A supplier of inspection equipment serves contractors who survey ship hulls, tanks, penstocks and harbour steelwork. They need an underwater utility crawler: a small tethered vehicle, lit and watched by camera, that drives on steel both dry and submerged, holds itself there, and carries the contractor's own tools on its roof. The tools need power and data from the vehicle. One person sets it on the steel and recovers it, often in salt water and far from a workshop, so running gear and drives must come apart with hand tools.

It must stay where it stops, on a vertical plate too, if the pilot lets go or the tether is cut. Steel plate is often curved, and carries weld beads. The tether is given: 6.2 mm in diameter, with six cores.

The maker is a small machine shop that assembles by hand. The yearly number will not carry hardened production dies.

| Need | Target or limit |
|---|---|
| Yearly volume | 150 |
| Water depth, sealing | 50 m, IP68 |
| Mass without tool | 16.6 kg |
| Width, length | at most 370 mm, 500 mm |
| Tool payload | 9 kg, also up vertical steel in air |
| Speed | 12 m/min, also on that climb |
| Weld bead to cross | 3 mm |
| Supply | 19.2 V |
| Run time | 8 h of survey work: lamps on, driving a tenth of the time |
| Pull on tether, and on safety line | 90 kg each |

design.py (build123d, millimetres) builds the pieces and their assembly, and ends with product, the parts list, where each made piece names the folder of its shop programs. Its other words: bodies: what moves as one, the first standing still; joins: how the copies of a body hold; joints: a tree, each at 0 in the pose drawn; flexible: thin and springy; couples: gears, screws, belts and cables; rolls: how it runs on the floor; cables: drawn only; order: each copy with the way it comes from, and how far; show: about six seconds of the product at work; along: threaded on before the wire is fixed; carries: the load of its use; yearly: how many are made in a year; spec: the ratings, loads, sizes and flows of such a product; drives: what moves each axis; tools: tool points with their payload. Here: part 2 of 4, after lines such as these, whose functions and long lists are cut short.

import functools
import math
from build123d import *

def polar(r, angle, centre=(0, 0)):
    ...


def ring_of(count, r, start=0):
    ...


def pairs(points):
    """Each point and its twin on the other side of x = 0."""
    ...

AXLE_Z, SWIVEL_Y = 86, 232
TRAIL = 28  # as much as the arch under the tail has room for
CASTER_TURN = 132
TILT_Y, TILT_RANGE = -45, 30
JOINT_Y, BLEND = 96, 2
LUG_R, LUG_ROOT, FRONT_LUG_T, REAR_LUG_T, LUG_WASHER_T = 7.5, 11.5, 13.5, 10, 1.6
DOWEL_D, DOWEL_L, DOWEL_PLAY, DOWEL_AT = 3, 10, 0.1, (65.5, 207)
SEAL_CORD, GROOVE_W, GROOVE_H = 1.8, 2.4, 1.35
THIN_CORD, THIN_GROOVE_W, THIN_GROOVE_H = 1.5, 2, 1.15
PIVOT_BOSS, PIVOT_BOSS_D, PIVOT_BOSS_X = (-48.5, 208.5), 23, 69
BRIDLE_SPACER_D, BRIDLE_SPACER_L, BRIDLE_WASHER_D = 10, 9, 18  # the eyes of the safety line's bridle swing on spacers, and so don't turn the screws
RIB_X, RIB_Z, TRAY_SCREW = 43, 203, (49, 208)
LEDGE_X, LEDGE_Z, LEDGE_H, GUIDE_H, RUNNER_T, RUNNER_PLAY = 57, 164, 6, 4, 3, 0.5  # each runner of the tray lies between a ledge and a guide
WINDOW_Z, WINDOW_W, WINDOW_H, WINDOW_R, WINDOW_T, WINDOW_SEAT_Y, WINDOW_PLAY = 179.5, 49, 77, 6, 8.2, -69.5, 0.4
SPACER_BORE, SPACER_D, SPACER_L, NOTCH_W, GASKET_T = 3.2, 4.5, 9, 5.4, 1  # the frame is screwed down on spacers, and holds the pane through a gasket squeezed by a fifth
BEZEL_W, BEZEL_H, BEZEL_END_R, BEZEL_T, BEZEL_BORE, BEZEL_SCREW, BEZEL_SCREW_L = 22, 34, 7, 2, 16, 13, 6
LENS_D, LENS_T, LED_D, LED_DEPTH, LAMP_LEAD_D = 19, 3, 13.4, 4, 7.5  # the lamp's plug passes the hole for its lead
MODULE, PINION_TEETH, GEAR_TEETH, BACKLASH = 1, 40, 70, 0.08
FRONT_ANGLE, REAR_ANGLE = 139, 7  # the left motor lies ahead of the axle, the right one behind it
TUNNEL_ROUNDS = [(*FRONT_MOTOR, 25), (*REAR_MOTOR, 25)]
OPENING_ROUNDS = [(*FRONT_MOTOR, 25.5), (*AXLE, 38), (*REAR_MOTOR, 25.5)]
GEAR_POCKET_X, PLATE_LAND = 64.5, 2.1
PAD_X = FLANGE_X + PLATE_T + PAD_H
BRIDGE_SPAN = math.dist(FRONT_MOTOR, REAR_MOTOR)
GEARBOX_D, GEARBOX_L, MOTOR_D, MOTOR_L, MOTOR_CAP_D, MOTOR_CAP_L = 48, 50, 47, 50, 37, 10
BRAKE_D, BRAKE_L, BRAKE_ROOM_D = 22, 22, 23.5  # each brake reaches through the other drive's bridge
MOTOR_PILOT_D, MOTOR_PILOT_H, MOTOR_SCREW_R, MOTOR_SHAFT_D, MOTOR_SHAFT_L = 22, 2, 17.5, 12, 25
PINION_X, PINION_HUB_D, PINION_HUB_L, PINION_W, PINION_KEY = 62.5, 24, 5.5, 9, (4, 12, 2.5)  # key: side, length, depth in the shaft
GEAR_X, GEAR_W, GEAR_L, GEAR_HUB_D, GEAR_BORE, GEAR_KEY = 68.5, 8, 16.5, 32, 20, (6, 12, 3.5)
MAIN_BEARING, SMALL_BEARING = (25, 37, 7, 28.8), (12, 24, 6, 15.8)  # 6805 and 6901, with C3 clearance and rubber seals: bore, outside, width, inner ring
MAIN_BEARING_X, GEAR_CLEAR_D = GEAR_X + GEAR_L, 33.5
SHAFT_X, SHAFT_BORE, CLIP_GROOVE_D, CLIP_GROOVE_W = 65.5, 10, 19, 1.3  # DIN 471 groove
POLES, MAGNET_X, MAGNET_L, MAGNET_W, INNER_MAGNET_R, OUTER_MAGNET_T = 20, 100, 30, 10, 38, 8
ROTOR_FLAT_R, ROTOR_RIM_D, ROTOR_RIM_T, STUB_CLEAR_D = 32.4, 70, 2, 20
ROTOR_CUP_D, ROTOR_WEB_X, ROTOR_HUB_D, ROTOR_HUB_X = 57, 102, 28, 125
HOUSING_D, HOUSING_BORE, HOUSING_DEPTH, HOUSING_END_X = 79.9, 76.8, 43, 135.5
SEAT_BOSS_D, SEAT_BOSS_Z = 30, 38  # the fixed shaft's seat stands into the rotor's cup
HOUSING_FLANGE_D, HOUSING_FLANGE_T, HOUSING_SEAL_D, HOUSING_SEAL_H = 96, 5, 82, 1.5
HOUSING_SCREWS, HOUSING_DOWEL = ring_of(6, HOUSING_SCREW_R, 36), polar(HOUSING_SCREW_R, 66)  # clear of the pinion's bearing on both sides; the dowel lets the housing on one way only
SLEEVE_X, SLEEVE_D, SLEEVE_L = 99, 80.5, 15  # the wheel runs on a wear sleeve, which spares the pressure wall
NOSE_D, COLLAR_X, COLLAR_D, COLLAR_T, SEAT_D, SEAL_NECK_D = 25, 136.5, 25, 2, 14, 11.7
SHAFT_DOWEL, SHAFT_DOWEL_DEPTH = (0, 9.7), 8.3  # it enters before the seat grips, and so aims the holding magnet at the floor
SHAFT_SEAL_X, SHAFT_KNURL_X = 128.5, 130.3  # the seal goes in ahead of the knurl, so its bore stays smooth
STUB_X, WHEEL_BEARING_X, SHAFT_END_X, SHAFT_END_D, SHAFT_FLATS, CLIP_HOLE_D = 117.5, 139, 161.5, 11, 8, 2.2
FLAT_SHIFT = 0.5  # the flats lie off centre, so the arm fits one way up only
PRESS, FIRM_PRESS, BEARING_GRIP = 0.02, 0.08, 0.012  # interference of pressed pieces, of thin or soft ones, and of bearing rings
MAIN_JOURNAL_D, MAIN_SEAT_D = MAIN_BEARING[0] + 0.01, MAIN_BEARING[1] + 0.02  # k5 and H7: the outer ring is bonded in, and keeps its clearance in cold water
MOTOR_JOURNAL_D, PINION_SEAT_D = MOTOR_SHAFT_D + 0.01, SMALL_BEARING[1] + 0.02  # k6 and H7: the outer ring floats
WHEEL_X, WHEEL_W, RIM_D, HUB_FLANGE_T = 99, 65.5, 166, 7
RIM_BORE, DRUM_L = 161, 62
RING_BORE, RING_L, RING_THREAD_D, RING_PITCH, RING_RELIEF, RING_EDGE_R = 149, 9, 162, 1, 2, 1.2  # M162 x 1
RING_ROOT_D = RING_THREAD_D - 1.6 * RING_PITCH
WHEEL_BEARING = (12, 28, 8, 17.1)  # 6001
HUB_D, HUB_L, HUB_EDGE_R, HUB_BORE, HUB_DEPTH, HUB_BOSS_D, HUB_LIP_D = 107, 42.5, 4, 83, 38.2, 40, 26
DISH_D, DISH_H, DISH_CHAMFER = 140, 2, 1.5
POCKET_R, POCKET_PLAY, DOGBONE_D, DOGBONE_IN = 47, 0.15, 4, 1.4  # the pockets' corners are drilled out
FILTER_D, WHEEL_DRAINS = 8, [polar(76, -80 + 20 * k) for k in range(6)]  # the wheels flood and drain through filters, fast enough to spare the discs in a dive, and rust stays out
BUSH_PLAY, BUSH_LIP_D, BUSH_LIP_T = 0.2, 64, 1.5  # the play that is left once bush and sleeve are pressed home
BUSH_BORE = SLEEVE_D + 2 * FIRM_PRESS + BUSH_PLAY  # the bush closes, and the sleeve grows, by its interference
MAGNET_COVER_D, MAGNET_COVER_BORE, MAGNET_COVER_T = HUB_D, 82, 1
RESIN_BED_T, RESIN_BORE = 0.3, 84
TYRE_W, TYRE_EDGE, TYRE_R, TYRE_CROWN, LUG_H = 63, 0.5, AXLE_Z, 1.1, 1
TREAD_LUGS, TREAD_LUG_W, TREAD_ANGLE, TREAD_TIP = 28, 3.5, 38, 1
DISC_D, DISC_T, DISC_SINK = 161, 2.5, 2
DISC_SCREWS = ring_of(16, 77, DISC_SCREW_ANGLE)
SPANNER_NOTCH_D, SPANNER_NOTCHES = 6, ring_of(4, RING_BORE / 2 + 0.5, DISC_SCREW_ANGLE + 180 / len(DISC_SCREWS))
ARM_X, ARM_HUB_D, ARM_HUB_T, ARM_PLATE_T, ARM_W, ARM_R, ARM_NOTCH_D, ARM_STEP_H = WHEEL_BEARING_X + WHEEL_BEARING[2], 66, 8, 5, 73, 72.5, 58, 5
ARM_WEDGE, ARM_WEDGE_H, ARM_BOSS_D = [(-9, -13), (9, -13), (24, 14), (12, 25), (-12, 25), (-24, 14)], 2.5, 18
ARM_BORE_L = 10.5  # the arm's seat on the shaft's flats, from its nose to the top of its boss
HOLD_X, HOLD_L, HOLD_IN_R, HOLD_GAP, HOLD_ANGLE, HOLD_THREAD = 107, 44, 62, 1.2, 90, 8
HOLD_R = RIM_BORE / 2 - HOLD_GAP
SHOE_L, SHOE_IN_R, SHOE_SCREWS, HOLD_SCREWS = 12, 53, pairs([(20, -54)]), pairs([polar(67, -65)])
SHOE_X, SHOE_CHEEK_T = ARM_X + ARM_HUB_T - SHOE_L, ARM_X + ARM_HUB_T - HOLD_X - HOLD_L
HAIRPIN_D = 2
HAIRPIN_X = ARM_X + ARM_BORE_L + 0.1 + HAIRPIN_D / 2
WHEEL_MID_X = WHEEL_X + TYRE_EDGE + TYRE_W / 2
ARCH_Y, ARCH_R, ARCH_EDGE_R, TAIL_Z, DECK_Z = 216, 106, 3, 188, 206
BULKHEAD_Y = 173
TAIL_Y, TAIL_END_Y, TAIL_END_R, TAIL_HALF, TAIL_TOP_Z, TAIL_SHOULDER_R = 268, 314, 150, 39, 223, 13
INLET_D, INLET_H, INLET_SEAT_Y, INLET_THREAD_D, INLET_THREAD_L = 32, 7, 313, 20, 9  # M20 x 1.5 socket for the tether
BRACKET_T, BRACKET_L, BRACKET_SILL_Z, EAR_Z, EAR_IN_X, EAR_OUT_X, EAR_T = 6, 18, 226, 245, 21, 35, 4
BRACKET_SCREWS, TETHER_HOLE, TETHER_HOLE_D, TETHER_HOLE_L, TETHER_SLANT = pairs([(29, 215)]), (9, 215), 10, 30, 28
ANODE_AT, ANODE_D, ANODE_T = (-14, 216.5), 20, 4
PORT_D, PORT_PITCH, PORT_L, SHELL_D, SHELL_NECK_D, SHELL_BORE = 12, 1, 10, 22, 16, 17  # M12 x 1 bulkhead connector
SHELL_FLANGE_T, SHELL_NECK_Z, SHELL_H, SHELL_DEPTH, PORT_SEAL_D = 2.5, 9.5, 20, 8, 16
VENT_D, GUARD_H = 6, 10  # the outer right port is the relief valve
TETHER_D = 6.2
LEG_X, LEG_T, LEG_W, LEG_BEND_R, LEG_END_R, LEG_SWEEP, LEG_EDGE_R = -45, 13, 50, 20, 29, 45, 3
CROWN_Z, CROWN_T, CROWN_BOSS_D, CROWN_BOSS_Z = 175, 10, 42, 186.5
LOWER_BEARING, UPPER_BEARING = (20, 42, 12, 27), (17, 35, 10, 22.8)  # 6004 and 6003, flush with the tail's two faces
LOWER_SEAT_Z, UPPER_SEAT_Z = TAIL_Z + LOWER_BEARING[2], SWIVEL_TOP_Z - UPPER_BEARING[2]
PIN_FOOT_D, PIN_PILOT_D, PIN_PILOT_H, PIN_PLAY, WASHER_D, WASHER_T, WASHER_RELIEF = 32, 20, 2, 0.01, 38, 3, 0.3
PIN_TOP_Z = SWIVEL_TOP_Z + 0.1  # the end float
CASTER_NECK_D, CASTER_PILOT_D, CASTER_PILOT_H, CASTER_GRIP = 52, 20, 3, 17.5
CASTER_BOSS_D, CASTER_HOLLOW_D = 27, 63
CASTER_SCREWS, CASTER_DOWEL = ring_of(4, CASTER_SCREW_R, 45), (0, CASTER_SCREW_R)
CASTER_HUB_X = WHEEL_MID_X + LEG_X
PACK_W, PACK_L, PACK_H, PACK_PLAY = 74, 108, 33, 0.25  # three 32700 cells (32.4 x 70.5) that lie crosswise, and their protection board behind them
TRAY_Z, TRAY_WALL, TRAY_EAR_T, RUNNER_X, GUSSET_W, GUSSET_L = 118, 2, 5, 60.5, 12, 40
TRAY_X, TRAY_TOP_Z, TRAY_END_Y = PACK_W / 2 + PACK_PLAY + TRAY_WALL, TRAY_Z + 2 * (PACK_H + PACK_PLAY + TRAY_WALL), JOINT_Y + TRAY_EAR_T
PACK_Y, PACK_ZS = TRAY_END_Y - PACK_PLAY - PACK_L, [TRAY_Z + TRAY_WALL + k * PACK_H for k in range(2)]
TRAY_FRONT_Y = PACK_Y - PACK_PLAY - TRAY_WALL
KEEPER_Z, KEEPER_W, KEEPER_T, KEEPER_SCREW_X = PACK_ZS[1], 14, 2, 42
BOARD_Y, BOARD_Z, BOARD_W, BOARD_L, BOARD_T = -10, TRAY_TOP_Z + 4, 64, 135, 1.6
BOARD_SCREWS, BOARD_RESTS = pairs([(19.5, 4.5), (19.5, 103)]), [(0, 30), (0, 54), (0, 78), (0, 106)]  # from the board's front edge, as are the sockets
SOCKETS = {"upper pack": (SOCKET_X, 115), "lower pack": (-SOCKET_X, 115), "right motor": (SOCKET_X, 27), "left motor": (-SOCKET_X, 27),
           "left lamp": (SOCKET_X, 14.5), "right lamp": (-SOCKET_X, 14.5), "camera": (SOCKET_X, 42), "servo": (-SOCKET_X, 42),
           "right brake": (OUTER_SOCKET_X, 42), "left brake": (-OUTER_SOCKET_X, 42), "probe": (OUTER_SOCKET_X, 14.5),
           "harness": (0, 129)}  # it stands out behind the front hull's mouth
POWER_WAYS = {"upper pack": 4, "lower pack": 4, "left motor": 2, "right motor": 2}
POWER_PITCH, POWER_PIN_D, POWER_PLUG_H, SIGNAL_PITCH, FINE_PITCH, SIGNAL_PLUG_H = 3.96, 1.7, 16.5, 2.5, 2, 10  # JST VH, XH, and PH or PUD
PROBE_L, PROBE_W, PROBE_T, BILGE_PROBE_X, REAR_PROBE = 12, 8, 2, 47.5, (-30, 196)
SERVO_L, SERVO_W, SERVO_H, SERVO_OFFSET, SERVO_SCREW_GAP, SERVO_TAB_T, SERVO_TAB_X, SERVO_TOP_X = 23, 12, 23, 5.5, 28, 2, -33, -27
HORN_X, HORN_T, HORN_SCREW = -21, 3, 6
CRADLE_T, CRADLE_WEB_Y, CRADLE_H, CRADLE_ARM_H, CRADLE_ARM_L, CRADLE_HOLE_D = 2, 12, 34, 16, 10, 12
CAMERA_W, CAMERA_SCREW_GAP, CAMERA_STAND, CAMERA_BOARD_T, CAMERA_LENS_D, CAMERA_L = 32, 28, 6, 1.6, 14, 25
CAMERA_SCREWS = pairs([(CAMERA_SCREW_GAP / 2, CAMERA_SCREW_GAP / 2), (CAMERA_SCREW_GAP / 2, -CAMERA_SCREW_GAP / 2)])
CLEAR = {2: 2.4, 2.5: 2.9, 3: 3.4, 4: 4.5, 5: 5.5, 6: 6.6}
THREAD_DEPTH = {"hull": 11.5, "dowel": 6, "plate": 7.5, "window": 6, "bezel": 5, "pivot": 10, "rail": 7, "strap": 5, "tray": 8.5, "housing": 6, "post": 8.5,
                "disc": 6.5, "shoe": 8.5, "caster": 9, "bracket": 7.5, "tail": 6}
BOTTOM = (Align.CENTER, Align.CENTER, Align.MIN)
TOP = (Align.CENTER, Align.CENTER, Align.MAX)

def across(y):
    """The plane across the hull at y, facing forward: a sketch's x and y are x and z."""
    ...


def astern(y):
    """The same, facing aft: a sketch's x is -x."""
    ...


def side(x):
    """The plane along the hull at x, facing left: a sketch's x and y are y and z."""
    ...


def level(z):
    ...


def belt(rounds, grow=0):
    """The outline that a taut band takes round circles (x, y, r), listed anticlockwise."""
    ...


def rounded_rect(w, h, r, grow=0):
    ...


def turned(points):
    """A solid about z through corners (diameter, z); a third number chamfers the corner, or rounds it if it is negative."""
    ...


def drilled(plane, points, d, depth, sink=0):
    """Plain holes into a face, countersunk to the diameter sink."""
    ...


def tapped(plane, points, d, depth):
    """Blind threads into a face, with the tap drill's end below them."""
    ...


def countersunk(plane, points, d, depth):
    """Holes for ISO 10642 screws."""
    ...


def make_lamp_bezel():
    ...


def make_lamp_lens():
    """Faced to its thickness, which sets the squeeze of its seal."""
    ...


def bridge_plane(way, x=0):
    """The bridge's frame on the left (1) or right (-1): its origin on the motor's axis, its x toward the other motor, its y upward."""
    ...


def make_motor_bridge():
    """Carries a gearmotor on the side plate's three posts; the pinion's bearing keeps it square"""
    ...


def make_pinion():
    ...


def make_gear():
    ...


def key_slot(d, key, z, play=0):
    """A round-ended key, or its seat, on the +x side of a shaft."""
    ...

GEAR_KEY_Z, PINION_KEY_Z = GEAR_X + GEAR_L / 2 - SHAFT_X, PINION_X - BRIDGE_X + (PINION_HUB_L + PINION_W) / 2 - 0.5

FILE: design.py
def drive_shaft_blank(stock=0):
    z = lambda x: x - SHAFT_X
    width, ring = MAIN_BEARING[2:]
    end, hub, seat, bore = z(MAGNET_X + MAGNET_L), z(ROTOR_HUB_X), SMALL_BEARING[1] - BEARING_GRIP - 2 * stock, MAIN_JOURNAL_D + 2 * stock
    corners = 2 * ROTOR_FLAT_R + 2
    return [(SHAFT_BORE, 0), (GEAR_BORE, 0, 0.4), (GEAR_BORE, z(GEAR_X) - CLIP_GROOVE_W), (CLIP_GROOVE_D, z(GEAR_X) - CLIP_GROOVE_W), (CLIP_GROOVE_D, z(GEAR_X)), (GEAR_BORE, z(GEAR_X)),
            (GEAR_BORE, z(MAIN_BEARING_X) + 0.3), (bore, z(MAIN_BEARING_X) + 0.3, 0.5), (bore, z(MAIN_BEARING_X) + width), (ring - 0.2, z(MAIN_BEARING_X) + width),
            (ring - 0.2, z(MAGNET_X) - ROTOR_RIM_T), (ROTOR_RIM_D, z(MAGNET_X) - ROTOR_RIM_T), (ROTOR_RIM_D, z(MAGNET_X)), (corners, z(MAGNET_X)), (corners, end),
            (ROTOR_CUP_D, end, 0.4), (ROTOR_CUP_D, hub), (seat, hub, 0.4), (seat, hub - SMALL_BEARING[2]), (STUB_CLEAR_D, hub - SMALL_BEARING[2]), (STUB_CLEAR_D, z(STUB_X) - 2), (SHAFT_BORE, z(STUB_X) - 2)]


def rotor_outline():
    return Face(Wire.make_polygon(ring_of(POLES, ROTOR_FLAT_R / math.cos(math.pi / POLES), 180 / POLES)))


def make_drive_shaft():
    """The hollow shaft and the back iron of the inner magnets in one piece"""
    z = MAGNET_X - SHAFT_X
    with BuildPart() as p:
        add(turned(drive_shaft_blank()))
        with BuildSketch(level(z)):
            Circle(ROTOR_RIM_D)
            add(rotor_outline(), mode=Mode.SUBTRACT)
        extrude(amount=MAGNET_L, mode=Mode.SUBTRACT)
        with BuildSketch(level(ROTOR_WEB_X - SHAFT_X)):
            Circle(ROTOR_CUP_D / 2)
            Circle(ROTOR_HUB_D / 2, mode=Mode.SUBTRACT)
        extrude(amount=ROTOR_HUB_X - ROTOR_WEB_X, mode=Mode.SUBTRACT)
        add(key_slot(GEAR_BORE, GEAR_KEY, GEAR_KEY_Z, 0.2), mode=Mode.SUBTRACT)
    return p.part


def journal(x):
    """The end that a wheel runs on, from the wear sleeve's shoulder to the hole for the fixed shaft, for a piece whose z = 0 lies at x."""
    return [(SLEEVE_D, SLEEVE_X - x), (HOUSING_D, SLEEVE_X - x), (HOUSING_D, HOUSING_END_X - x, 0.8), (NOSE_D, HOUSING_END_X - x), (NOSE_D, COLLAR_X - x, 0.4), (SEAT_D, COLLAR_X - x, 0.6)]


def housing_blank():
    return [(HOUSING_SEAL_D, 0), (HOUSING_FLANGE_D, 0, 0.3), (HOUSING_FLANGE_D, HOUSING_FLANGE_T, 0.5), (SLEEVE_D, HOUSING_FLANGE_T), *journal(PAD_X),
            (SEAT_D, SEAT_BOSS_Z), (HOUSING_BORE, SEAT_BOSS_Z), (HOUSING_BORE, HOUSING_SEAL_H, 0.3), (HOUSING_SEAL_D, HOUSING_SEAL_H)]


def make_housing():
    """The closed wall between the two rings of magnets."""
    with BuildPart() as p:
        add(turned(housing_blank()))
        with BuildSketch(level(SEAT_BOSS_Z)):
            Circle(HOUSING_BORE / 2)
            Circle(SEAT_BOSS_D / 2, mode=Mode.SUBTRACT)
        extrude(amount=HOUSING_DEPTH - SEAT_BOSS_Z, mode=Mode.SUBTRACT)
        add(drilled(level(HOUSING_FLANGE_T), HOUSING_SCREWS, CLEAR[3], HOUSING_FLANGE_T), mode=Mode.SUBTRACT)
        add(drilled(level(HOUSING_FLANGE_T), [HOUSING_DOWEL], DOWEL_D + DOWEL_PLAY, HOUSING_FLANGE_T), mode=Mode.SUBTRACT)
        add(drilled(level(COLLAR_X - PAD_X), [SHAFT_DOWEL], DOWEL_D + DOWEL_PLAY, SHAFT_DOWEL_DEPTH), mode=Mode.SUBTRACT)
    return p.part


def fixed_shaft_blank():
    z = lambda x: x - STUB_X
    bore, _, width, _ = WHEEL_BEARING
    stub, guide, seat, neck, shoulder = SMALL_BEARING[0] - 0.02, SEAT_D - 0.02, SEAT_D + PRESS * 1.5, z(SHAFT_SEAL_X), z(ROTOR_HUB_X) + 0.2
    return [(0, 0), (stub, 0, 0.8), (stub, shoulder), (guide - 0.5, shoulder), (guide, shoulder + 0.6), (guide, neck - THIN_GROOVE_W / 2), (SEAL_NECK_D, neck - THIN_GROOVE_W / 2),
            (SEAL_NECK_D, neck + THIN_GROOVE_W / 2), (guide, neck + THIN_GROOVE_W / 2), (guide, z(SHAFT_KNURL_X) - 0.3), (seat, z(SHAFT_KNURL_X)), (seat, z(COLLAR_X)),
            (COLLAR_D, z(COLLAR_X)), (COLLAR_D, z(COLLAR_X) + COLLAR_T, 0.3), (bore + 4, z(COLLAR_X) + COLLAR_T), (bore + 4, z(WHEEL_BEARING_X)), (bore - 0.02, z(WHEEL_BEARING_X)),
            (bore - 0.02, z(WHEEL_BEARING_X) + width - 0.2, 0.25), (SHAFT_END_D, z(WHEEL_BEARING_X) + width - 0.2), (SHAFT_END_D, z(SHAFT_END_X), 0.8), (0, z(SHAFT_END_X))]


def make_fixed_shaft():
    """Its seat is knurled between seal and collar, so that it neither turns nor pulls out; the collar carries the dowel that clocks it."""
    with BuildPart() as p:
        add(turned(fixed_shaft_blank()))
        with Locations([(0, FLAT_SHIFT + way * (SHAFT_FLATS + SHAFT_END_D) / 2, ARM_X - 0.2 - STUB_X) for way in (1, -1)]):
            Box(2 * SHAFT_END_D, SHAFT_END_D, 20, align=BOTTOM, mode=Mode.SUBTRACT)
        add(drilled(across(-SHAFT_END_D), [(0, HAIRPIN_X - STUB_X)], CLIP_HOLE_D, 2 * SHAFT_END_D), mode=Mode.SUBTRACT)
        add(drilled(level(COLLAR_X + COLLAR_T - STUB_X), [SHAFT_DOWEL], DOWEL_D - PRESS, COLLAR_T), mode=Mode.SUBTRACT)
    return p.part


# Wheels

BOSS_Z, RING_Z = ARM_X - WHEEL_X, WHEEL_W - DISC_SINK - RING_L


def drum_blank(mouth=RIM_BORE):
    """As it leaves the lathe: solid between rim and boss."""
    seat, bearing = WHEEL_BEARING[1] - BEARING_GRIP, WHEEL_BEARING_X - WHEEL_X
    thread = [(mouth, DRUM_L), (mouth, RING_Z - 1), (RIM_BORE, RING_Z - 1)] if mouth > RIM_BORE else [(RIM_BORE, DRUM_L, 0.5)]
    return [(HUB_BORE, 0, 0.4), (RIM_D, 0, 0.5), (RIM_D, DRUM_L, 0.3), *thread, (RIM_BORE, BOSS_Z), (seat, BOSS_Z, 0.4), (seat, bearing), (HUB_LIP_D, bearing), (HUB_LIP_D, HUB_DEPTH), (HUB_BORE, HUB_DEPTH)]


POCKET_SIZE = (OUTER_MAGNET_T + 2 * POCKET_PLAY, MAGNET_W + 2 * POCKET_PLAY)
POCKET_DEPTH = MAGNET_X + MAGNET_L - WHEEL_X
DOGBONES = [(POCKET_R + sx * (POCKET_SIZE[0] / 2 - DOGBONE_IN), sy * (POCKET_SIZE[1] / 2 - DOGBONE_IN)) for sx, sy in ((1, 1), (-1, 1), (-1, -1), (1, -1))]


def magnet_pocket():
    return Pos(POCKET_R, 0) * rounded_rect(*POCKET_SIZE, 3.1)


def pocket_outlines():
    with BuildSketch() as pocket:
        add(magnet_pocket())
        with Locations(DOGBONES):
            Circle(DOGBONE_D / 2)
    with BuildSketch() as s:
        with PolarLocations(0, POLES):
            add(pocket.sketch)
    return s.sketch


def make_wheel_drum():
    """Hub, flange and rim in one piece."""
    with BuildPart() as p:
        add(turned(drum_blank(RING_THREAD_D)))
        add(turned([(HUB_BOSS_D, BOSS_Z), (HUB_BOSS_D, HUB_L), (HUB_D, HUB_L, -HUB_EDGE_R), (HUB_D, HUB_FLANGE_T), (RIM_BORE, HUB_FLANGE_T), (RIM_BORE, BOSS_Z)]), mode=Mode.SUBTRACT)
        add(turned([(HUB_D, 0), (DISH_D + 2 * DISH_CHAMFER, 0), (DISH_D, DISH_CHAMFER), (DISH_D, DISH_H), (HUB_D, DISH_H)]), mode=Mode.SUBTRACT)
        extrude(pocket_outlines(), amount=POCKET_DEPTH, dir=(0, 0, 1), mode=Mode.SUBTRACT)
        add(drilled(level(HUB_FLANGE_T), WHEEL_DRAINS, FILTER_D, HUB_FLANGE_T), mode=Mode.SUBTRACT)
    return p.part


def ring_blank(relief=True):
    outside, seat = RIM_D - 0.2, WHEEL_W - DISC_SINK
    neck = [(RING_THREAD_D, DRUM_L - RING_RELIEF), (RING_ROOT_D, DRUM_L - RING_RELIEF), (RING_ROOT_D, DRUM_L)] if relief else [(RING_THREAD_D, DRUM_L)]
    return [(RING_BORE, RING_Z, 0.4), (RING_THREAD_D, RING_Z, 0.7), *neck, (outside, DRUM_L), (outside, WHEEL_W, -RING_EDGE_R), (DISC_D + 0.4, WHEEL_W), (DISC_D + 0.4, seat), (RING_BORE, seat)]


def make_lip_ring():
    """Stiffens the rim and carries the cover disc. A spanner in its four notches screws it into the drum for good: the arm and the holding magnet go in and out through its bore."""
    with BuildPart() as p:
        add(turned(ring_blank()))
        add(tapped(level(WHEEL_W - DISC_SINK), DISC_SCREWS, 2.5, THREAD_DEPTH["disc"]), mode=Mode.SUBTRACT)
        add(drilled(level(WHEEL_W - DISC_SINK), SPANNER_NOTCHES, SPANNER_NOTCH_D, RING_L), mode=Mode.SUBTRACT)
    return p.part


def make_wheel_bush():
    """Graphite-filled laminate, which runs wet on the wear sleeve and shrinks in the cold as the drum does; its lip is shut in between drum and housing, and takes the thrust"""
    outside = HUB_BORE + FIRM_PRESS
    return turned([(BUSH_BORE, 0, 0.5), (outside, 0), (outside, HUB_DEPTH, 0.6), (BUSH_LIP_D, HUB_DEPTH), (BUSH_LIP_D, HUB_DEPTH - BUSH_LIP_T), (BUSH_BORE, HUB_DEPTH - BUSH_LIP_T)])


def make_magnet_cover():
    """Bedded on the potting, which it shields from grit."""
    with BuildPart() as p:
        with BuildSketch():
            Circle(MAGNET_COVER_D / 2)
            Circle(MAGNET_COVER_BORE / 2, mode=Mode.SUBTRACT)
        extrude(amount=MAGNET_COVER_T)
    return p.part

def crowned(r, inside):
    """The tyre's band, arched to the radius r at its middle, so that it pivots on a short patch."""
    half, edge = TYRE_W / 2, r - TYRE_CROWN
    with BuildPart() as p:
        with BuildSketch(Plane.XZ):
            with BuildLine():
                Polyline((edge, half), (inside / 2, half), (inside / 2, -half), (edge, -half))
                ThreePointArc((edge, -half), (r, 0), (edge, half))
            make_face()
        revolve(axis=Axis.Z)
    return p.part


@functools.cache
def make_tyre():
    """Two staggered rows of slanting lugs, mirrored like the arms of broken chevrons."""
    inner, outer = TREAD_TIP, TYRE_W / 2 - TREAD_LUG_W / 2 - 0.5
    with BuildSketch() as lug:
        with Locations((0, (inner + outer) / 2)):
            SlotCenterToCenter((outer - inner) / math.cos(math.radians(TREAD_ANGLE)), TREAD_LUG_W, rotation=90 + TREAD_ANGLE)
    rows = {1: lug.sketch.face(), -1: lug.sketch.face().mirror(Plane.XZ)}
    with BuildPart() as p:
        add(crowned(TYRE_R - LUG_H, RIM_D - 4))
        add([Rot(0, 0, (k + 0.25 * way) * 360 / TREAD_LUGS) * Solid.extrude(side(TYRE_R - 4) * face, (5, 0, 0)) for way, face in rows.items() for k in range(TREAD_LUGS)])
        add(crowned(TYRE_R, RIM_D - 6), mode=Mode.INTERSECT)
        Cylinder(RIM_D / 2, TYRE_W, mode=Mode.SUBTRACT)
    return p.part


def make_cover_disc():
    with BuildPart() as p:
        Cylinder(DISC_D / 2, DISC_T, align=BOTTOM)
        add(countersunk(level(DISC_T), DISC_SCREWS, 2.5, DISC_T), mode=Mode.SUBTRACT)
    return p.part


def arm_outline():
    with BuildSketch() as s:
        Rectangle(ARM_W, ARM_R, align=(Align.CENTER, Align.MAX))
        Circle(ARM_R, mode=Mode.INTERSECT)
    return s.sketch.face()


def arm_step():
    with BuildSketch() as s:
        Rectangle(ARM_HUB_D, SHOE_IN_R, align=(Align.CENTER, Align.MAX))
        Circle(SHOE_IN_R - 0.05, mode=Mode.INTERSECT)
        Circle(ARM_HUB_D / 2)
    return s.sketch.face()


def arm_wedge():
    with BuildSketch() as s:
        Polygon(*ARM_WEDGE, align=None)
        fillet(s.vertices(), 3)
    return s.sketch.face()


def keyed_bore():
    return Pos(0, FLAT_SHIFT) * rounded_rect(SHAFT_END_D + 0.1, SHAFT_FLATS + 0.04, 1.6)


def make_magnet_arm():
    """A curved step stiffens its plate and locates the shoe; the boss holds it square on the shaft against the magnet's pull."""
    with BuildPart() as p:
        with BuildSketch(level(1)):
            Circle(ARM_HUB_D / 2)
        extrude(amount=ARM_HUB_T - 1)
        Cylinder(WHEEL_BEARING[3] / 2 - 0.15, 1, align=BOTTOM)
        extrude(Pos(0, 0, ARM_HUB_T) * arm_step(), amount=ARM_STEP_H, dir=(0, 0, -1))
        with BuildSketch(level(ARM_HUB_T)):
            add(arm_outline())
            Circle(ARM_NOTCH_D / 2, mode=Mode.SUBTRACT)
        extrude(amount=ARM_PLATE_T)
        with BuildSketch(level(ARM_HUB_T)):
            add(arm_wedge())
            Circle(ARM_BOSS_D / 2, mode=Mode.SUBTRACT)
        extrude(amount=-ARM_WEDGE_H, mode=Mode.SUBTRACT)
        with BuildSketch(level(ARM_HUB_T)):
            Circle(ARM_BOSS_D / 2)
        extrude(amount=ARM_BORE_L - ARM_HUB_T)
        extrude(keyed_bore(), amount=ARM_BORE_L, dir=(0, 0, 1), mode=Mode.SUBTRACT)
        add(countersunk(level(ARM_HUB_T + ARM_PLATE_T), SHOE_SCREWS, 4, ARM_PLATE_T), mode=Mode.SUBTRACT)
    return p.part


def arc_outline(inner, outer):
    with BuildSketch() as s:
        Rectangle(ARM_W, outer, align=(Align.CENTER, Align.MAX))
        Circle(outer, mode=Mode.INTERSECT)
        Circle(inner, mode=Mode.SUBTRACT)
    return s.sketch.face()


def make_magnet_shoe():
    """A curved pilot and a cheek that the holding magnet is screwed to."""
    with BuildPart() as p:
        extrude(arc_outline(SHOE_IN_R, HOLD_IN_R - 0.05), amount=SHOE_L, dir=(0, 0, 1))
        extrude(Pos(0, 0, SHOE_L) * arc_outline(SHOE_IN_R, ARM_R), amount=SHOE_CHEEK_T, dir=(0, 0, -1))
        add(countersunk(level(SHOE_L), HOLD_SCREWS, 4, SHOE_CHEEK_T), mode=Mode.SUBTRACT)
        add(tapped(level(SHOE_L), SHOE_SCREWS, 4, THREAD_DEPTH["shoe"]), mode=Mode.SUBTRACT)
    return p.part


# Caster

HUB_SEAT = Plane((LEG_X, TRAIL, AXLE_Z), (0, 1, 0), (1, 0, 0))


@functools.cache
def caster_arm_skin():
    """About the swivel's axis, trailing."""
    outer, half = LEG_X - LEG_T, LEG_W / 2
    with BuildPart() as p:
        with BuildSketch(across(0)) as s:
            Polygon((outer, 40), (LEG_X, 40), (LEG_X, CROWN_Z), (half + 1, CROWN_Z), (half + 1, CROWN_Z + CROWN_T), (outer, CROWN_Z + CROWN_T), align=None)
            fillet(s.vertices().sort_by_distance((LEG_X, CROWN_Z, 0))[0], LEG_BEND_R)
            fillet(s.vertices().sort_by_distance((outer, CROWN_Z + CROWN_T, 0))[0], LEG_BEND_R + LEG_T)
        extrude(amount=60, both=True)
        with BuildSketch(side(0)) as s:
            centre, slope = (TRAIL, AXLE_Z), math.tan(math.radians(LEG_SWEEP))
            front, back = polar(LEG_END_R, 270 - LEG_SWEEP, centre), polar(LEG_END_R, 90 - LEG_SWEEP, centre)
            knee, hollow = (-half, front[1] + (front[0] + half) * slope), (half, back[1] + (back[0] - half) * slope)
            with BuildLine():
                Polyline(back, hollow, (half, CROWN_Z + 20), (-half, CROWN_Z + 20), knee, front)
                ThreePointArc(front, polar(LEG_END_R, -LEG_SWEEP, centre), back)
            make_face()
            fillet(s.vertices().sort_by_distance((*knee, 0))[0], 40)
            fillet(s.vertices().sort_by_distance((*hollow, 0))[0], 20)
        extrude(amount=70, both=True, mode=Mode.INTERSECT)
        with BuildSketch(level(0)):
            Circle(half)
            Rectangle(70, 120, align=(Align.MAX, Align.CENTER))
        extrude(amount=CROWN_Z + 20, mode=Mode.INTERSECT)
        outside = [f for f in p.faces() if (n := f.normal_at()).X < -0.5 and abs(n.Y) < 0.01 or n.Z > 0.99]
        edges = [e for f in outside for e in f.edges()]
        fillet([e for e in edges if sum(e.is_same(other) for other in edges) == 1], LEG_EDGE_R)
        with BuildSketch(level(CROWN_BOSS_Z)):
            Circle(CROWN_BOSS_D / 2)
        extrude(amount=-CROWN_T / 2)
        fillet(p.edges(Select.NEW), 0.8)
    return p.part


def make_caster_arm():
    with BuildPart() as p:
        add(caster_arm_skin())
        add(drilled(level(CROWN_BOSS_Z), [(0, 0)], PIN_PILOT_D, PIN_PILOT_H + 0.3) + drilled(level(CROWN_BOSS_Z), [(0, 0)], 6, CROWN_BOSS_Z - CROWN_Z), mode=Mode.SUBTRACT)
        add(drilled(HUB_SEAT, [(0, 0)], CASTER_PILOT_D, CASTER_PILOT_H + 0.3) + tapped(HUB_SEAT, CASTER_SCREWS, 5, THREAD_DEPTH["caster"]), mode=Mode.SUBTRACT)
        add(drilled(HUB_SEAT, [CASTER_DOWEL], DOWEL_D - PRESS, THREAD_DEPTH["dowel"]), mode=Mode.SUBTRACT)
    return p.part


def caster_hub_blank():
    neck, stub = SLEEVE_X - 2 - CASTER_HUB_X, STUB_X + 5 - CASTER_HUB_X
    return [(SEAT_D - 1, -CASTER_PILOT_H), (CASTER_PILOT_D - 0.05, -CASTER_PILOT_H, 0.5), (CASTER_PILOT_D - 0.05, 0), (CASTER_NECK_D, 0, 0.3), (CASTER_NECK_D, neck), (SLEEVE_D, neck, 0.5),
            *journal(CASTER_HUB_X), (SEAT_D, stub), (SEAT_D - 1, stub)]


def make_caster_hub():
    end = HOUSING_END_X - CASTER_HUB_X
    with BuildPart() as p:
        add(turned(caster_hub_blank()))
        with BuildSketch(level(CASTER_GRIP)):
            Circle(CASTER_HOLLOW_D / 2)
            Circle(CASTER_BOSS_D / 2, mode=Mode.SUBTRACT)
        extrude(amount=end - CASTER_GRIP, mode=Mode.SUBTRACT)
        add(drilled(level(CASTER_GRIP), CASTER_SCREWS, CLEAR[5], CASTER_GRIP), mode=Mode.SUBTRACT)
        add(drilled(level(COLLAR_X - CASTER_HUB_X), [SHAFT_DOWEL], DOWEL_D + DOWEL_PLAY, SHAFT_DOWEL_DEPTH), mode=Mode.SUBTRACT)
        add(drilled(level(THREAD_DEPTH["dowel"]), [CASTER_DOWEL], DOWEL_D + DOWEL_PLAY, THREAD_DEPTH["dowel"]), mode=Mode.SUBTRACT)
    return p.part


def make_swivel_pin():
    """Slides up through both ball bearings; its shoulder carries the tail on the lower one's inner ring."""
    shoulder, step, top = TAIL_Z - CROWN_BOSS_Z, UPPER_SEAT_Z - 1 - CROWN_BOSS_Z, PIN_TOP_Z - CROWN_BOSS_Z
    lower, upper, ring = LOWER_BEARING[0] - PIN_PLAY, UPPER_BEARING[0] - PIN_PLAY, LOWER_BEARING[3] - 0.5
    return turned([(CLEAR[6], -PIN_PILOT_H), (PIN_PILOT_D - 0.05, -PIN_PILOT_H, 0.5), (PIN_PILOT_D - 0.05, 0), (PIN_FOOT_D, 0), (PIN_FOOT_D, shoulder - 0.4), (ring, shoulder - 0.4), (ring, shoulder),
                   (lower, shoulder), (lower, step, 0.8), (upper, step), (upper, top, 0.8), (CLEAR[6], top)])


def make_swivel_washer():
    """Bears on the upper bearing's inner ring alone; its brim keeps grit off the seal."""
    ring = UPPER_BEARING[3] - 0.3
    return turned([(CLEAR[6], 0), (ring, 0), (ring, WASHER_RELIEF), (WASHER_D, WASHER_RELIEF), (WASHER_D, WASHER_T, 1), (CLEAR[6], WASHER_T)])


# Tray and camera

SERVO_Z = WINDOW_Z - SERVO_OFFSET
SERVO_SCREWS = [(TILT_Y, SERVO_Z + way * SERVO_SCREW_GAP / 2) for way in (1, -1)]


def on_tray(points):
    """Points of the board, in the hull's plan."""
    return [(x, BOARD_Y + y) for x, y in points]


def make_tray():
    """A sleeve for the two packs, posts for the board, and a bracket for the servo. Its runners carry it in the hull's grooves whichever way up it is; two gusseted ears hold it lengthwise."""
    middle = (0, (TRAY_Z + TRAY_TOP_Z) / 2)
    with BuildPart() as p:
        with BuildSketch(across(TRAY_END_Y)):
            with Locations((0, LEDGE_Z + RUNNER_T / 2)):
                Rectangle(2 * RUNNER_X, RUNNER_T)
        extrude(amount=TRAY_END_Y - TRAY_FRONT_Y)
        chamfer(p.faces().sort_by(Axis.Y)[0].edges(), 0.8)
        with BuildSketch(across(TRAY_END_Y)):
            with Locations(middle):
                RectangleRounded(2 * TRAY_X, TRAY_TOP_Z - TRAY_Z, 3)
        extrude(amount=TRAY_END_Y - TRAY_FRONT_Y)
        with BuildSketch(across(TRAY_END_Y)):
            with Locations(pairs([(KEEPER_SCREW_X, KEEPER_Z)])):
                RectangleRounded(9, 9, 2)
        extrude(amount=12)
        with BuildSketch(across(TRAY_END_Y)):
            for x, z in pairs([TRAY_SCREW]):
                add(belt([(x, z, 4.5), (math.copysign(TRAY_X + 7, x), LEDGE_Z + 9, 9)]))
        extrude(amount=TRAY_EAR_T)
        foot, top = LEDGE_Z + RUNNER_T, RIB_Z - 1
        with BuildSketch(*[side(way * (TRAY_X - 1 + GUSSET_W / 2)) for way in (1, -1)]):
            Polygon((JOINT_Y - GUSSET_L, foot), (TRAY_END_Y, foot), (TRAY_END_Y, top), (JOINT_Y - TRAY_EAR_T, top), align=None)
        extrude(amount=GUSSET_W / 2, both=True)
        with BuildSketch(level(TRAY_TOP_Z)):
            with Locations(on_tray(BOARD_SCREWS)):
                Circle(3.5)
            with Locations(on_tray(BOARD_RESTS)):
                Circle(2.5)
        extrude(amount=BOARD_Z - TRAY_TOP_Z)
        with BuildSketch(side(SERVO_TAB_X)):
            with Locations((TILT_Y, SERVO_Z)):
                RectangleRounded(SERVO_W + 8, SERVO_SCREW_GAP + 8, 3)
            with Locations((TILT_Y, SERVO_Z)):
                Rectangle(PACK_Y - TILT_Y, SERVO_L + 3, align=(Align.MIN, Align.CENTER))
                Rectangle(SERVO_W + 0.5, SERVO_L + 0.5, mode=Mode.SUBTRACT)
        extrude(amount=-5)
        with BuildSketch(across(TRAY_END_Y)):
            with Locations(middle):
                RectangleRounded(PACK_W + 2 * PACK_PLAY, 2 * (PACK_H + PACK_PLAY), 1)
        extrude(amount=PACK_L + 2 * PACK_PLAY, mode=Mode.SUBTRACT)
        add(drilled(astern(TRAY_END_Y), pairs([TRAY_SCREW]), CLEAR[4], TRAY_EAR_T), mode=Mode.SUBTRACT)
        add(drilled(astern(TRAY_END_Y), pairs([(KEEPER_SCREW_X, KEEPER_Z)]), 2.3, 12), mode=Mode.SUBTRACT)
        add(drilled(level(BOARD_Z), on_tray(BOARD_SCREWS), 2.3, BOARD_Z - TRAY_TOP_Z + TRAY_WALL), mode=Mode.SUBTRACT)
        add(drilled(side(SERVO_TAB_X), SERVO_SCREWS, 1.7, 5), mode=Mode.SUBTRACT)
    return p.part


def make_pack_keeper():
    """Closes the sleeve behind both packs"""
    with BuildPart() as p:
        extrude(rounded_rect(2 * KEEPER_SCREW_X + 10, KEEPER_W, 3), amount=KEEPER_T)
        add(drilled(level(KEEPER_T), pairs([(KEEPER_SCREW_X, 0)]), CLEAR[3], KEEPER_T), mode=Mode.SUBTRACT)
    return p.part


def make_control_board():
    with BuildPart() as p:
        extrude(Pos(0, BOARD_L / 2) * rounded_rect(BOARD_W, BOARD_L, 2), amount=BOARD_T)
        add(drilled(level(BOARD_T), BOARD_SCREWS, 3.2, BOARD_T), mode=Mode.SUBTRACT)
        pins = [(SOCKETS[name][0], SOCKETS[name][1] + (k - (ways - 1) / 2) * POWER_PITCH) for name, ways in POWER_WAYS.items() for k in range(ways)]
        add(drilled(level(BOARD_T), pins, POWER_PIN_D, BOARD_T), mode=Mode.SUBTRACT)
    return p.part


def make_camera_bracket():
    """About the tilt axis: a web behind the camera, and an arm on the servo's horn."""
    back = CRADLE_WEB_Y + CRADLE_T
    with BuildPart() as p:
        with BuildSketch() as s:
            Polygon((HORN_X, -CRADLE_ARM_L), (HORN_X + CRADLE_T, -CRADLE_ARM_L), (HORN_X + CRADLE_T, CRADLE_WEB_Y), (CRADLE_H / 2, CRADLE_WEB_Y), (CRADLE_H / 2, back), (HORN_X, back), align=None)
            fillet(s.vertices().sort_by_distance((HORN_X + CRADLE_T, CRADLE_WEB_Y, 0))[0], CRADLE_T)
            fillet(s.vertices().sort_by_distance((HORN_X, back, 0))[0], 2 * CRADLE_T)
        extrude(amount=CRADLE_ARM_H / 2, both=True)
        extrude(across(back) * rounded_rect(CRADLE_H, CRADLE_H, 2), amount=CRADLE_T)
        add(drilled(astern(back), [(0, 0)], CRADLE_HOLE_D, CRADLE_T) + drilled(astern(back), CAMERA_SCREWS, 2, CRADLE_T), mode=Mode.SUBTRACT)
        add(drilled(side(HORN_X + CRADLE_T), pairs([(HORN_SCREW, 0)]), CLEAR[2], CRADLE_T), mode=Mode.SUBTRACT)
    return p.part


# Bought parts

def socketed(points, key, top, depth):
    with BuildPart() as p:
        add(turned(points))
        with BuildSketch(level(top)):
            RegularPolygon(key / 2, 6, major_radius=False)
        extrude(amount=-depth, mode=Mode.SUBTRACT)
    return p.part


def shank(d, length):
    return [(0, -length), (d, -length, d / 10)]


def cap_screw(d, length):
    head, key = {2: (3.8, 1.5), 3: (5.5, 2.5), 4: (7, 3), 5: (8.5, 4), 6: (10, 5)}[d]
    return socketed([*shank(d, length), (d, 0), (head, 0), (head, d, d / 10), (0, d)], key, d, 0.55 * d)


def button_screw(d, length):
    head, high = 1.9 * d, 0.55 * d
    return socketed([*shank(d, length), (d, 0), (head, 0), (head, 0.2 * high), (0.8 * head, 0.7 * high, -0.5 * d), (0.45 * head, high), (0, high)], 0.625 * d, high, 0.65 * high)


def flat_screw(d, length):
    return socketed([*shank(d, length), (d, -0.62 * d), (2.24 * d, 0), (0, 0)], {2.5: 1.5, 3: 2, 4: 2.5}[d], 0, 0.44 * d)


def set_screw(d, length):
    return socketed([*shank(d, length), (d, 0), (0, 0)], d / 2, 0, d / 2)


def cross_recessed(points, d):
    with BuildPart() as p:
        add(turned(points))
        with Locations((0, 0, points[-1][1])):
            Box(d, 0.25 * d, 0.45 * d, align=TOP, mode=Mode.SUBTRACT)
            Box(0.25 * d, d, 0.45 * d, align=TOP, mode=Mode.SUBTRACT)
    return p.part


def tapping_screw(d, length):
    return cross_recessed([(0, -length), (0.2 * d, -length), (d, 0.8 * d - length), (d, 0), (1.9 * d, 0), (1.9 * d, 0.83 * d, -0.33 * d), (0, 0.83 * d)], d)


def make_window_screw():
    return cross_recessed([*shank(3, 16), (3, 0), (5.6, 0), (5.6, 2.4, -1.2), (0, 2.4)], 3)


def make_bezel_screw():
    return cross_recessed([*shank(2, BEZEL_SCREW_L), (2, -1.24), (4.48, 0), (0, 0)], 2)


def make_swivel_bolt():
    with BuildPart() as p:
        add(turned([*shank(6, 45), (6, 0), (0, 0)]))
        with BuildSketch():
            RegularPolygon(5, 6, major_radius=False)
        extrude(amount=4)
    return p.part


def make_dowel():
    return turned([(0, 0), (DOWEL_D, 0, 0.3), (DOWEL_D, DOWEL_L, 0.3), (0, DOWEL_L)])


def tube(bore, outside, length):
    return turned([(bore, 0), (outside, 0), (outside, length), (bore, length)])


def make_drain_filter():
    return turned([(0, 0), (FILTER_D + FIRM_PRESS, 0), (FILTER_D + FIRM_PRESS, HUB_FLANGE_T, 0.4), (0, HUB_FLANGE_T)])


def make_leak_probe():
    with BuildPart() as p:
        extrude(rounded_rect(PROBE_L, PROBE_W, 1), amount=PROBE_T)
    return p.part


def o_ring(bore, cord):
    with BuildPart() as p:
        Torus((bore + cord) / 2, cord / 2)
    return p.part


def seal_along(outline, cord):
    """An O-ring laid in a groove that follows the outline."""
    path = outline.outer_wire()
    with BuildPart() as p:
        with BuildSketch(Plane(path @ 0, z_dir=path % 0)):
            Circle(cord / 2)
        sweep(path=path)
    return p.part


def bearing_rings(size):
    bore, outside, width, ring = size
    return turned([(bore, 0), (ring, 0), (ring, width), (bore, width)]), turned([(ring + 0.55, 0), (outside, 0, 0.3), (outside, width, 0.3), (ring + 0.55, width)])


def make_circlip():
    with BuildPart() as p:
        with BuildSketch():
            with Locations((0.5, 0)):
                Circle(CLIP_GROOVE_D / 2 + 2.1)
            with Locations([(-CLIP_GROOVE_D / 2 - 1.5, way * 3) for way in (1, -1)]):
                Circle(2.2)
                Circle(1, mode=Mode.SUBTRACT)
            Circle(CLIP_GROOVE_D / 2, mode=Mode.SUBTRACT)
            Rectangle(CLIP_GROOVE_D, 2, align=(Align.MAX, Align.CENTER), mode=Mode.SUBTRACT)
        extrude(amount=CLIP_GROOVE_W - 0.1)
    return p.part


def make_hairpin():
    """A straight leg through the shaft, a loop, and a bowed leg that springs over the shaft's side."""
    bow = SHAFT_END_D / 2 + HAIRPIN_D / 2
    with BuildPart() as p:
        with BuildLine() as wire:
            apex = (bow / math.cos(math.radians(35)), 0)
            FilletPolyline((0, -15), (0, 21), (12, 21), (12, 10), polar(7, 125, apex), apex, polar(7, -125, apex), (8, -15), radius=[5.5, 5.5, 4, 1.5, bow, 2.5])
        with BuildSketch(across(-15)):
            Circle(HAIRPIN_D / 2)
        sweep(path=wire.line)
    return p.part


def make_inner_magnet():
    """About the rotor's axis. Its face is ground round, and runs close inside the housing's wall over its whole width."""
    with BuildPart() as p:
        with BuildSketch():
            with Locations((ROTOR_FLAT_R, 0)):
                Rectangle(INNER_MAGNET_R, MAGNET_W, align=(Align.MIN, Align.CENTER))
            with Locations(Rot(0, 0, 180)):
                Circle(INNER_MAGNET_R, mode=Mode.INTERSECT)
        extrude(amount=MAGNET_L)
    return p.part


def make_outer_magnet():
    with BuildPart() as p:
        Box(OUTER_MAGNET_T, MAGNET_W, MAGNET_L, align=BOTTOM)
    return p.part


def make_potting():
    """Poured under vacuum: it fills each pocket round and over its magnet, so no room is left for water"""
    with BuildPart() as p:
        extrude(pocket_outlines(), amount=POCKET_DEPTH, dir=(0, 0, 1))
        with Locations((0, 0, MAGNET_X - WHEEL_X)), PolarLocations(POCKET_R, POLES):
            add(make_outer_magnet(), mode=Mode.SUBTRACT)
        with BuildSketch():
            Circle(HUB_D / 2)
            Circle(RESIN_BORE / 2, mode=Mode.SUBTRACT)
        extrude(amount=-RESIN_BED_T)
    return p.part


def make_holding_magnet():
    """Seven segments, whose directions turn so that their field gathers toward the floor, in a sealed can."""
    with BuildPart() as p:
        with BuildSketch(Plane.XZ.rotated((0, 0, -90 - HOLD_ANGLE / 2))):
            Polygon((HOLD_IN_R, 0), (HOLD_R, 0), (HOLD_R, HOLD_L), (HOLD_IN_R, HOLD_L), align=None)
        revolve(axis=Axis.Z, revolution_arc=HOLD_ANGLE)
        add(drilled(level(HOLD_L), HOLD_SCREWS, 4, HOLD_THREAD), mode=Mode.SUBTRACT)
    return p.part


MOTOR_END = GEARBOX_L + MOTOR_L + MOTOR_CAP_L


def make_gearmotor():
    with BuildPart() as p:
        add(turned([(0, -MOTOR_END - BRAKE_L), (BRAKE_D, -MOTOR_END - BRAKE_L, 1), (BRAKE_D, -MOTOR_END), (MOTOR_CAP_D, -MOTOR_END, 1),
                    (MOTOR_CAP_D, -GEARBOX_L - MOTOR_L), (MOTOR_D, -GEARBOX_L - MOTOR_L, 0.5), (MOTOR_D, -GEARBOX_L), (GEARBOX_D, -GEARBOX_L, 0.3),
                    (GEARBOX_D, 0, 0.5), (MOTOR_PILOT_D, 0), (MOTOR_PILOT_D, MOTOR_PILOT_H, 0.3), (MOTOR_SHAFT_D + 0.1, MOTOR_PILOT_H), (MOTOR_SHAFT_D + 0.1, -15), (0, -15)]))
        add(drilled(Plane.XY, ring_of(4, MOTOR_SCREW_R, 45), 4, 9), mode=Mode.SUBTRACT)
    return p.part


def make_gearmotor_shaft():
    with BuildPart() as p:
        add(turned([(0, -14.9), (MOTOR_JOURNAL_D, -14.9), (MOTOR_JOURNAL_D, MOTOR_SHAFT_L, 0.4), (0, MOTOR_SHAFT_L)]))
        add(key_slot(MOTOR_SHAFT_D, PINION_KEY, PINION_KEY_Z, 0.2), mode=Mode.SUBTRACT)
    return p.part


def make_led_module():
    with BuildPart() as p:
        Cylinder(LED_D / 2, 1.6, align=BOTTOM)
    return p.part


def make_led():
    return turned([(0, 0), (3.4, 0), (3.4, 0.6), (2.8, 0.6), (2.8, 2, -1.2), (0, 2)])


def port_shell():
    groove = [(PORT_SEAL_D - THIN_GROOVE_W, 0), (PORT_SEAL_D - THIN_GROOVE_W, THIN_GROOVE_H), (PORT_SEAL_D + THIN_GROOVE_W, THIN_GROOVE_H), (PORT_SEAL_D + THIN_GROOVE_W, 0)]
    return turned([(0, -PORT_L), (PORT_D, -PORT_L, 0.7), (PORT_D, 0), *groove, (SHELL_D, 0), (SHELL_D, SHELL_FLANGE_T, 0.4), (SHELL_NECK_D, SHELL_FLANGE_T), (SHELL_NECK_D, SHELL_NECK_Z),
                   (SHELL_D, SHELL_NECK_Z, 0.6), (SHELL_D, SHELL_H, 0.6), (SHELL_BORE, SHELL_H), (SHELL_BORE, SHELL_H - SHELL_DEPTH), (0, SHELL_H - SHELL_DEPTH)])


def make_connector():
    with BuildPart() as p:
        add(port_shell())
        with BuildSketch(level(SHELL_H - SHELL_DEPTH)):
            with PolarLocations(4.5, 6):
                Circle(0.8)
        extrude(amount=-2.5, mode=Mode.SUBTRACT)
    return p.part


def make_relief_valve():
    """Lets gas out of the hull and no water in; with its guard off, a pump's nipple holds it open for the vacuum test."""
    with BuildPart() as p:
        add(port_shell())
        add(drilled(level(SHELL_H - SHELL_DEPTH), [(0, 0)], VENT_D, 3) + drilled(level(-PORT_L).reverse(), [(0, 0)], VENT_D, PORT_L), mode=Mode.SUBTRACT)
    return p.part


def make_valve_guard():
    with BuildPart() as p:
        add(turned([(VENT_D, -SHELL_DEPTH + 1), (SHELL_BORE, -SHELL_DEPTH + 1, 0.5), (SHELL_BORE, 0), (SHELL_BORE + 2, 0), (SHELL_BORE + 2, GUARD_H, 1), (0, GUARD_H), (0, GUARD_H - 2), (VENT_D, GUARD_H - 2)]))
        add(drilled(side(SHELL_D / 2), [(0, GUARD_H / 2)], 3, SHELL_D), mode=Mode.SUBTRACT)
    return p.part


def make_connector_cap():
    with BuildPart() as p:
        add(turned([(0, -SHELL_DEPTH + 1), (SHELL_BORE, -SHELL_DEPTH + 1, 0.5), (SHELL_BORE, 0), (SHELL_BORE + 1, 0), (SHELL_BORE + 1, 3), (SHELL_D, 3), (SHELL_D, 4.5, 0.5), (0, 4.5)]))
        with BuildSketch(level(4.5)):
            SlotOverall(14, 5)
        extrude(amount=3.5, taper=8)
    return p.part


PLUG_L = 16


def make_tether_plug():
    return turned([(0, -SHELL_DEPTH + 1), (SHELL_BORE, -SHELL_DEPTH + 1, 0.5), (SHELL_BORE, 0), (SHELL_BORE + 1, 0), (SHELL_BORE + 1, 7), (10, 12), (9, PLUG_L), (0, PLUG_L)])


def make_tether_socket():
    with BuildPart() as p:
        add(turned([(0, -INLET_THREAD_L), (INLET_THREAD_D, -INLET_THREAD_L, 1), (INLET_THREAD_D, 0), (INLET_D, 0), (INLET_D, INLET_H, -5), (SHELL_BORE, INLET_H), (SHELL_BORE, 1), (0, 1)]))
        add(drilled(level(1), ring_of(6, 4.5), 1.6, 2.5), mode=Mode.SUBTRACT)
    return p.part


def make_grommet():
    bore, outside = TETHER_D + 0.3, TETHER_HOLE_D + 0.2
    return turned([(bore, -BRACKET_T), (outside, -BRACKET_T, 0.5), (outside, 0), (outside + 3, 0), (outside + 3, 1.5, -0.7), (bore, 1.5, -0.7)])


def make_camera_grommet():
    bore, lip = CRADLE_HOLE_D - 4, CRADLE_HOLE_D + 1.4
    return turned([(bore, -1), (CRADLE_HOLE_D, -1), (lip, 0), (CRADLE_HOLE_D, 0), (CRADLE_HOLE_D, CRADLE_T), (lip + 1, CRADLE_T), (lip + 1, CRADLE_T + 1, -0.4), (bore, CRADLE_T + 1, -0.4)])


def make_anode():
    return turned([(0, 0.5 - BRACKET_T), (5, 0.5 - BRACKET_T, 0.5), (5, 0), (ANODE_D, 0), (ANODE_D, ANODE_T, -2), (0, ANODE_T)])


def make_battery_pack():
    with BuildPart() as p:
        Box(PACK_W, PACK_L, PACK_H, align=(Align.CENTER, Align.MIN, Align.MIN))
        fillet(p.edges().filter_by(Axis.Y), 1.5)
    return p.part

def make_servo():
    """About its output, which points to +x."""
    with BuildPart() as p:
        with BuildSketch(side(SERVO_TOP_X)):
            with Locations((0, -SERVO_OFFSET)):
                RectangleRounded(SERVO_W, SERVO_L, 1)
        extrude(amount=-SERVO_H)
        with BuildSketch(side(SERVO_TAB_X)):
            with Locations((0, -SERVO_OFFSET)):
                RectangleRounded(SERVO_W, SERVO_SCREW_GAP + 4.5, 1)
            with Locations([(0, z - WINDOW_Z) for _, z in SERVO_SCREWS]):
                Circle(1.2, mode=Mode.SUBTRACT)
        extrude(amount=SERVO_TAB_T)
        add(side(SERVO_TOP_X) * turned([(0, -6), (11, -6), (11, 2.5, 0.5), (0, 2.5)]))
        add(drilled(side(SERVO_TOP_X + 2.5), [(0, 0)], 4.9, 6), mode=Mode.SUBTRACT)
    return p.part


def make_servo_horn():
    with BuildPart() as p:
        with BuildSketch(side(HORN_X)):
            SlotCenterToCenter(2 * HORN_SCREW, 6)
            with Locations(pairs([(HORN_SCREW, 0)])):
                Circle(1, mode=Mode.SUBTRACT)
        extrude(amount=-HORN_T)
        with BuildSketch(side(HORN_X)):
            Circle(2.4)
        extrude(amount=SERVO_TOP_X - 3.4 - HORN_X)
    return p.part


def make_camera():
    """A board camera on four pillars, with an M12 lens along +z."""
    top = CAMERA_STAND + CAMERA_BOARD_T
    with BuildPart() as p:
        extrude(Pos(0, 0, CAMERA_STAND) * rounded_rect(CAMERA_W, CAMERA_W, 2), amount=CAMERA_BOARD_T)
        with Locations(CAMERA_SCREWS):
            Cylinder(1.9, CAMERA_STAND, align=BOTTOM)
        with Locations((0, 0, top)):
            Box(17, 17, 5, align=BOTTOM)
            add(turned([(0, 0), (CAMERA_LENS_D, 0), (CAMERA_LENS_D, 13), (12, 13), (12, CAMERA_L - 6), (CAMERA_LENS_D, CAMERA_L - 6), (CAMERA_LENS_D, CAMERA_L, 0.5), (10, CAMERA_L), (5, CAMERA_L - 2), (0, CAMERA_L - 1.5)]))
        with Locations((0, 0, CAMERA_STAND)):
            Box(8, 5, 4, align=TOP)
        add(drilled(level(top), CAMERA_SCREWS, 2.2, top), mode=Mode.SUBTRACT)
    return p.part


def plugged_socket(ways, pitch, width, height):
    """A shrouded header on the board with its keyed plug in it."""
    length = (ways + 1) * pitch if pitch < POWER_PITCH else ways * pitch
    with BuildPart() as p:
        Box(width, length, height - 3, align=BOTTOM)
        Box(width - 1.6, length - 1.6, height, align=BOTTOM)
        with Locations((width / 2 - 0.8, 0, 0)):
            Box(1.2, 2, height, align=BOTTOM)
    return p.part


# Places

LEFT = Plane((0, 0, AXLE_Z), (0, 1, 0), (1, 0, 0)).location
RIGHT = Plane((0, 0, AXLE_Z), (0, -1, 0), (-1, 0, 0)).location
SWIVEL = Pos(0, SWIVEL_Y, 0) * Rot(0, 0, CASTER_TURN)
CASTER = SWIVEL * Pos(-WHEEL_MID_X, TRAIL, 0) * LEFT
DRIVES, WHEELS = [LEFT, RIGHT], [LEFT, RIGHT, CASTER]
BRIDGES = [bridge_plane(way).location for way in (1, -1)]
MESH = (FRONT_ANGLE - REAR_ANGLE - 180) / 2  # from the bridge's x to the axle
GEAR_TURNS = [Rot(0, 0, angle + 180 / GEAR_TEETH) for angle in (FRONT_ANGLE, 180 - REAR_ANGLE)]
ROTORS = [axle * turn for axle, turn in zip(DRIVES, GEAR_TURNS)]
HUBS = ROTORS + [CASTER]
PINIONS = [bridge * Rot(0, 0, MESH) for bridge in BRIDGES]
BRIDLE_ENDS = [axle * Pos(way * PIVOT_BOSS[0], PIVOT_BOSS[1] - AXLE_Z, PIVOT_BOSS_X) for axle, way in zip(DRIVES, (1, -1))]
TILT = Pos(0, TILT_Y, WINDOW_Z)
PROBES = [BRIDGES[0] * Pos(BRIDGE_SPAN - PROBE_L / 2 - 2, -TUNNEL_ROUNDS[1][2], BILGE_PROBE_X) * Rot(-90, 0, 0),  # under the rear motor, and where water gathers on a climb
          across(BULKHEAD_Y).location * Pos(*REAR_PROBE)]
CAPPED = (0, 2, 4)
BRACKET = across(TAIL_Y - BRACKET_T).location * Pos(0, DECK_Z)


def out(x, at=(0, 0)):
    return Pos(*at, x)


def on(plane, point, z=0):
    return plane.location * Pos(*point, z)


def on_board(name):
    return Pos(*on_tray([SOCKETS[name]])[0], BOARD_Z + BOARD_T)


FLIP = Rot(180, 0, 0)

if __name__ == "__main__":
    main_inner, main_outer = bearing_rings(MAIN_BEARING)
    small_inner, small_outer = bearing_rings(SMALL_BEARING)
    wheel_inner, wheel_outer = bearing_rings(WHEEL_BEARING)
    lower_inner, lower_outer = bearing_rings(LOWER_BEARING)
    upper_inner, upper_outer = bearing_rings(UPPER_BEARING)
    hull_screw, bridge_screw, housing_screw, hub_screw, tray_screw = cap_screw(6, 20), cap_screw(4, 10), cap_screw(3, 10), cap_screw(5, 25), cap_screw(4, 12)
    lug_screw, lug_washer, keeper_screw = cap_screw(6, 25), tube(6.4, 12, LUG_WASHER_T), tapping_screw(2.9, 9.5)
    bridle_spacer, bridle_washer = tube(6.4, BRIDLE_SPACER_D, BRIDLE_SPACER_L), tube(6.4, BRIDLE_WASHER_D, LUG_WASHER_T)
    window_screw, window_spacer, plate_screw = make_window_screw(), tube(SPACER_BORE, SPACER_D, SPACER_L), button_screw(4, 12)
    bezel_screw, disc_screw, tail_screw, motor_screw, shoe_screw = make_bezel_screw(), flat_screw(2.5, 8), flat_screw(3, 8), flat_screw(4, 10), flat_screw(4, 12)
    board_screw, servo_screw, horn_screw, camera_screw, grub = tapping_screw(2.9, 6.5), tapping_screw(2.2, 6.5), cap_screw(2, 5), cap_screw(2, 10), set_screw(3, 6)
    lamp_seal, shaft_seal, port_seal, housing_seal = o_ring(16, THIN_CORD), o_ring(11.5, THIN_CORD), o_ring(PORT_SEAL_D - THIN_CORD, THIN_CORD), o_ring(77, 2)
    plate_seal = seal_along(belt(OPENING_ROUNDS, PLATE_LAND), SEAL_CORD)
    dowel, lens, bezel, led_module, led = make_dowel(), make_lamp_lens(), make_lamp_bezel(), make_led_module(), make_led()
    bridge, gearmotor, motor_shaft, pinion, gear, drive_shaft = make_motor_bridge(), make_gearmotor(), make_gearmotor_shaft(), make_pinion(), make_gear(), make_drive_shaft()
    pinion_key, gear_key, circlip = key_slot(MOTOR_SHAFT_D, PINION_KEY, 0), key_slot(GEAR_BORE, GEAR_KEY, 0), make_circlip()
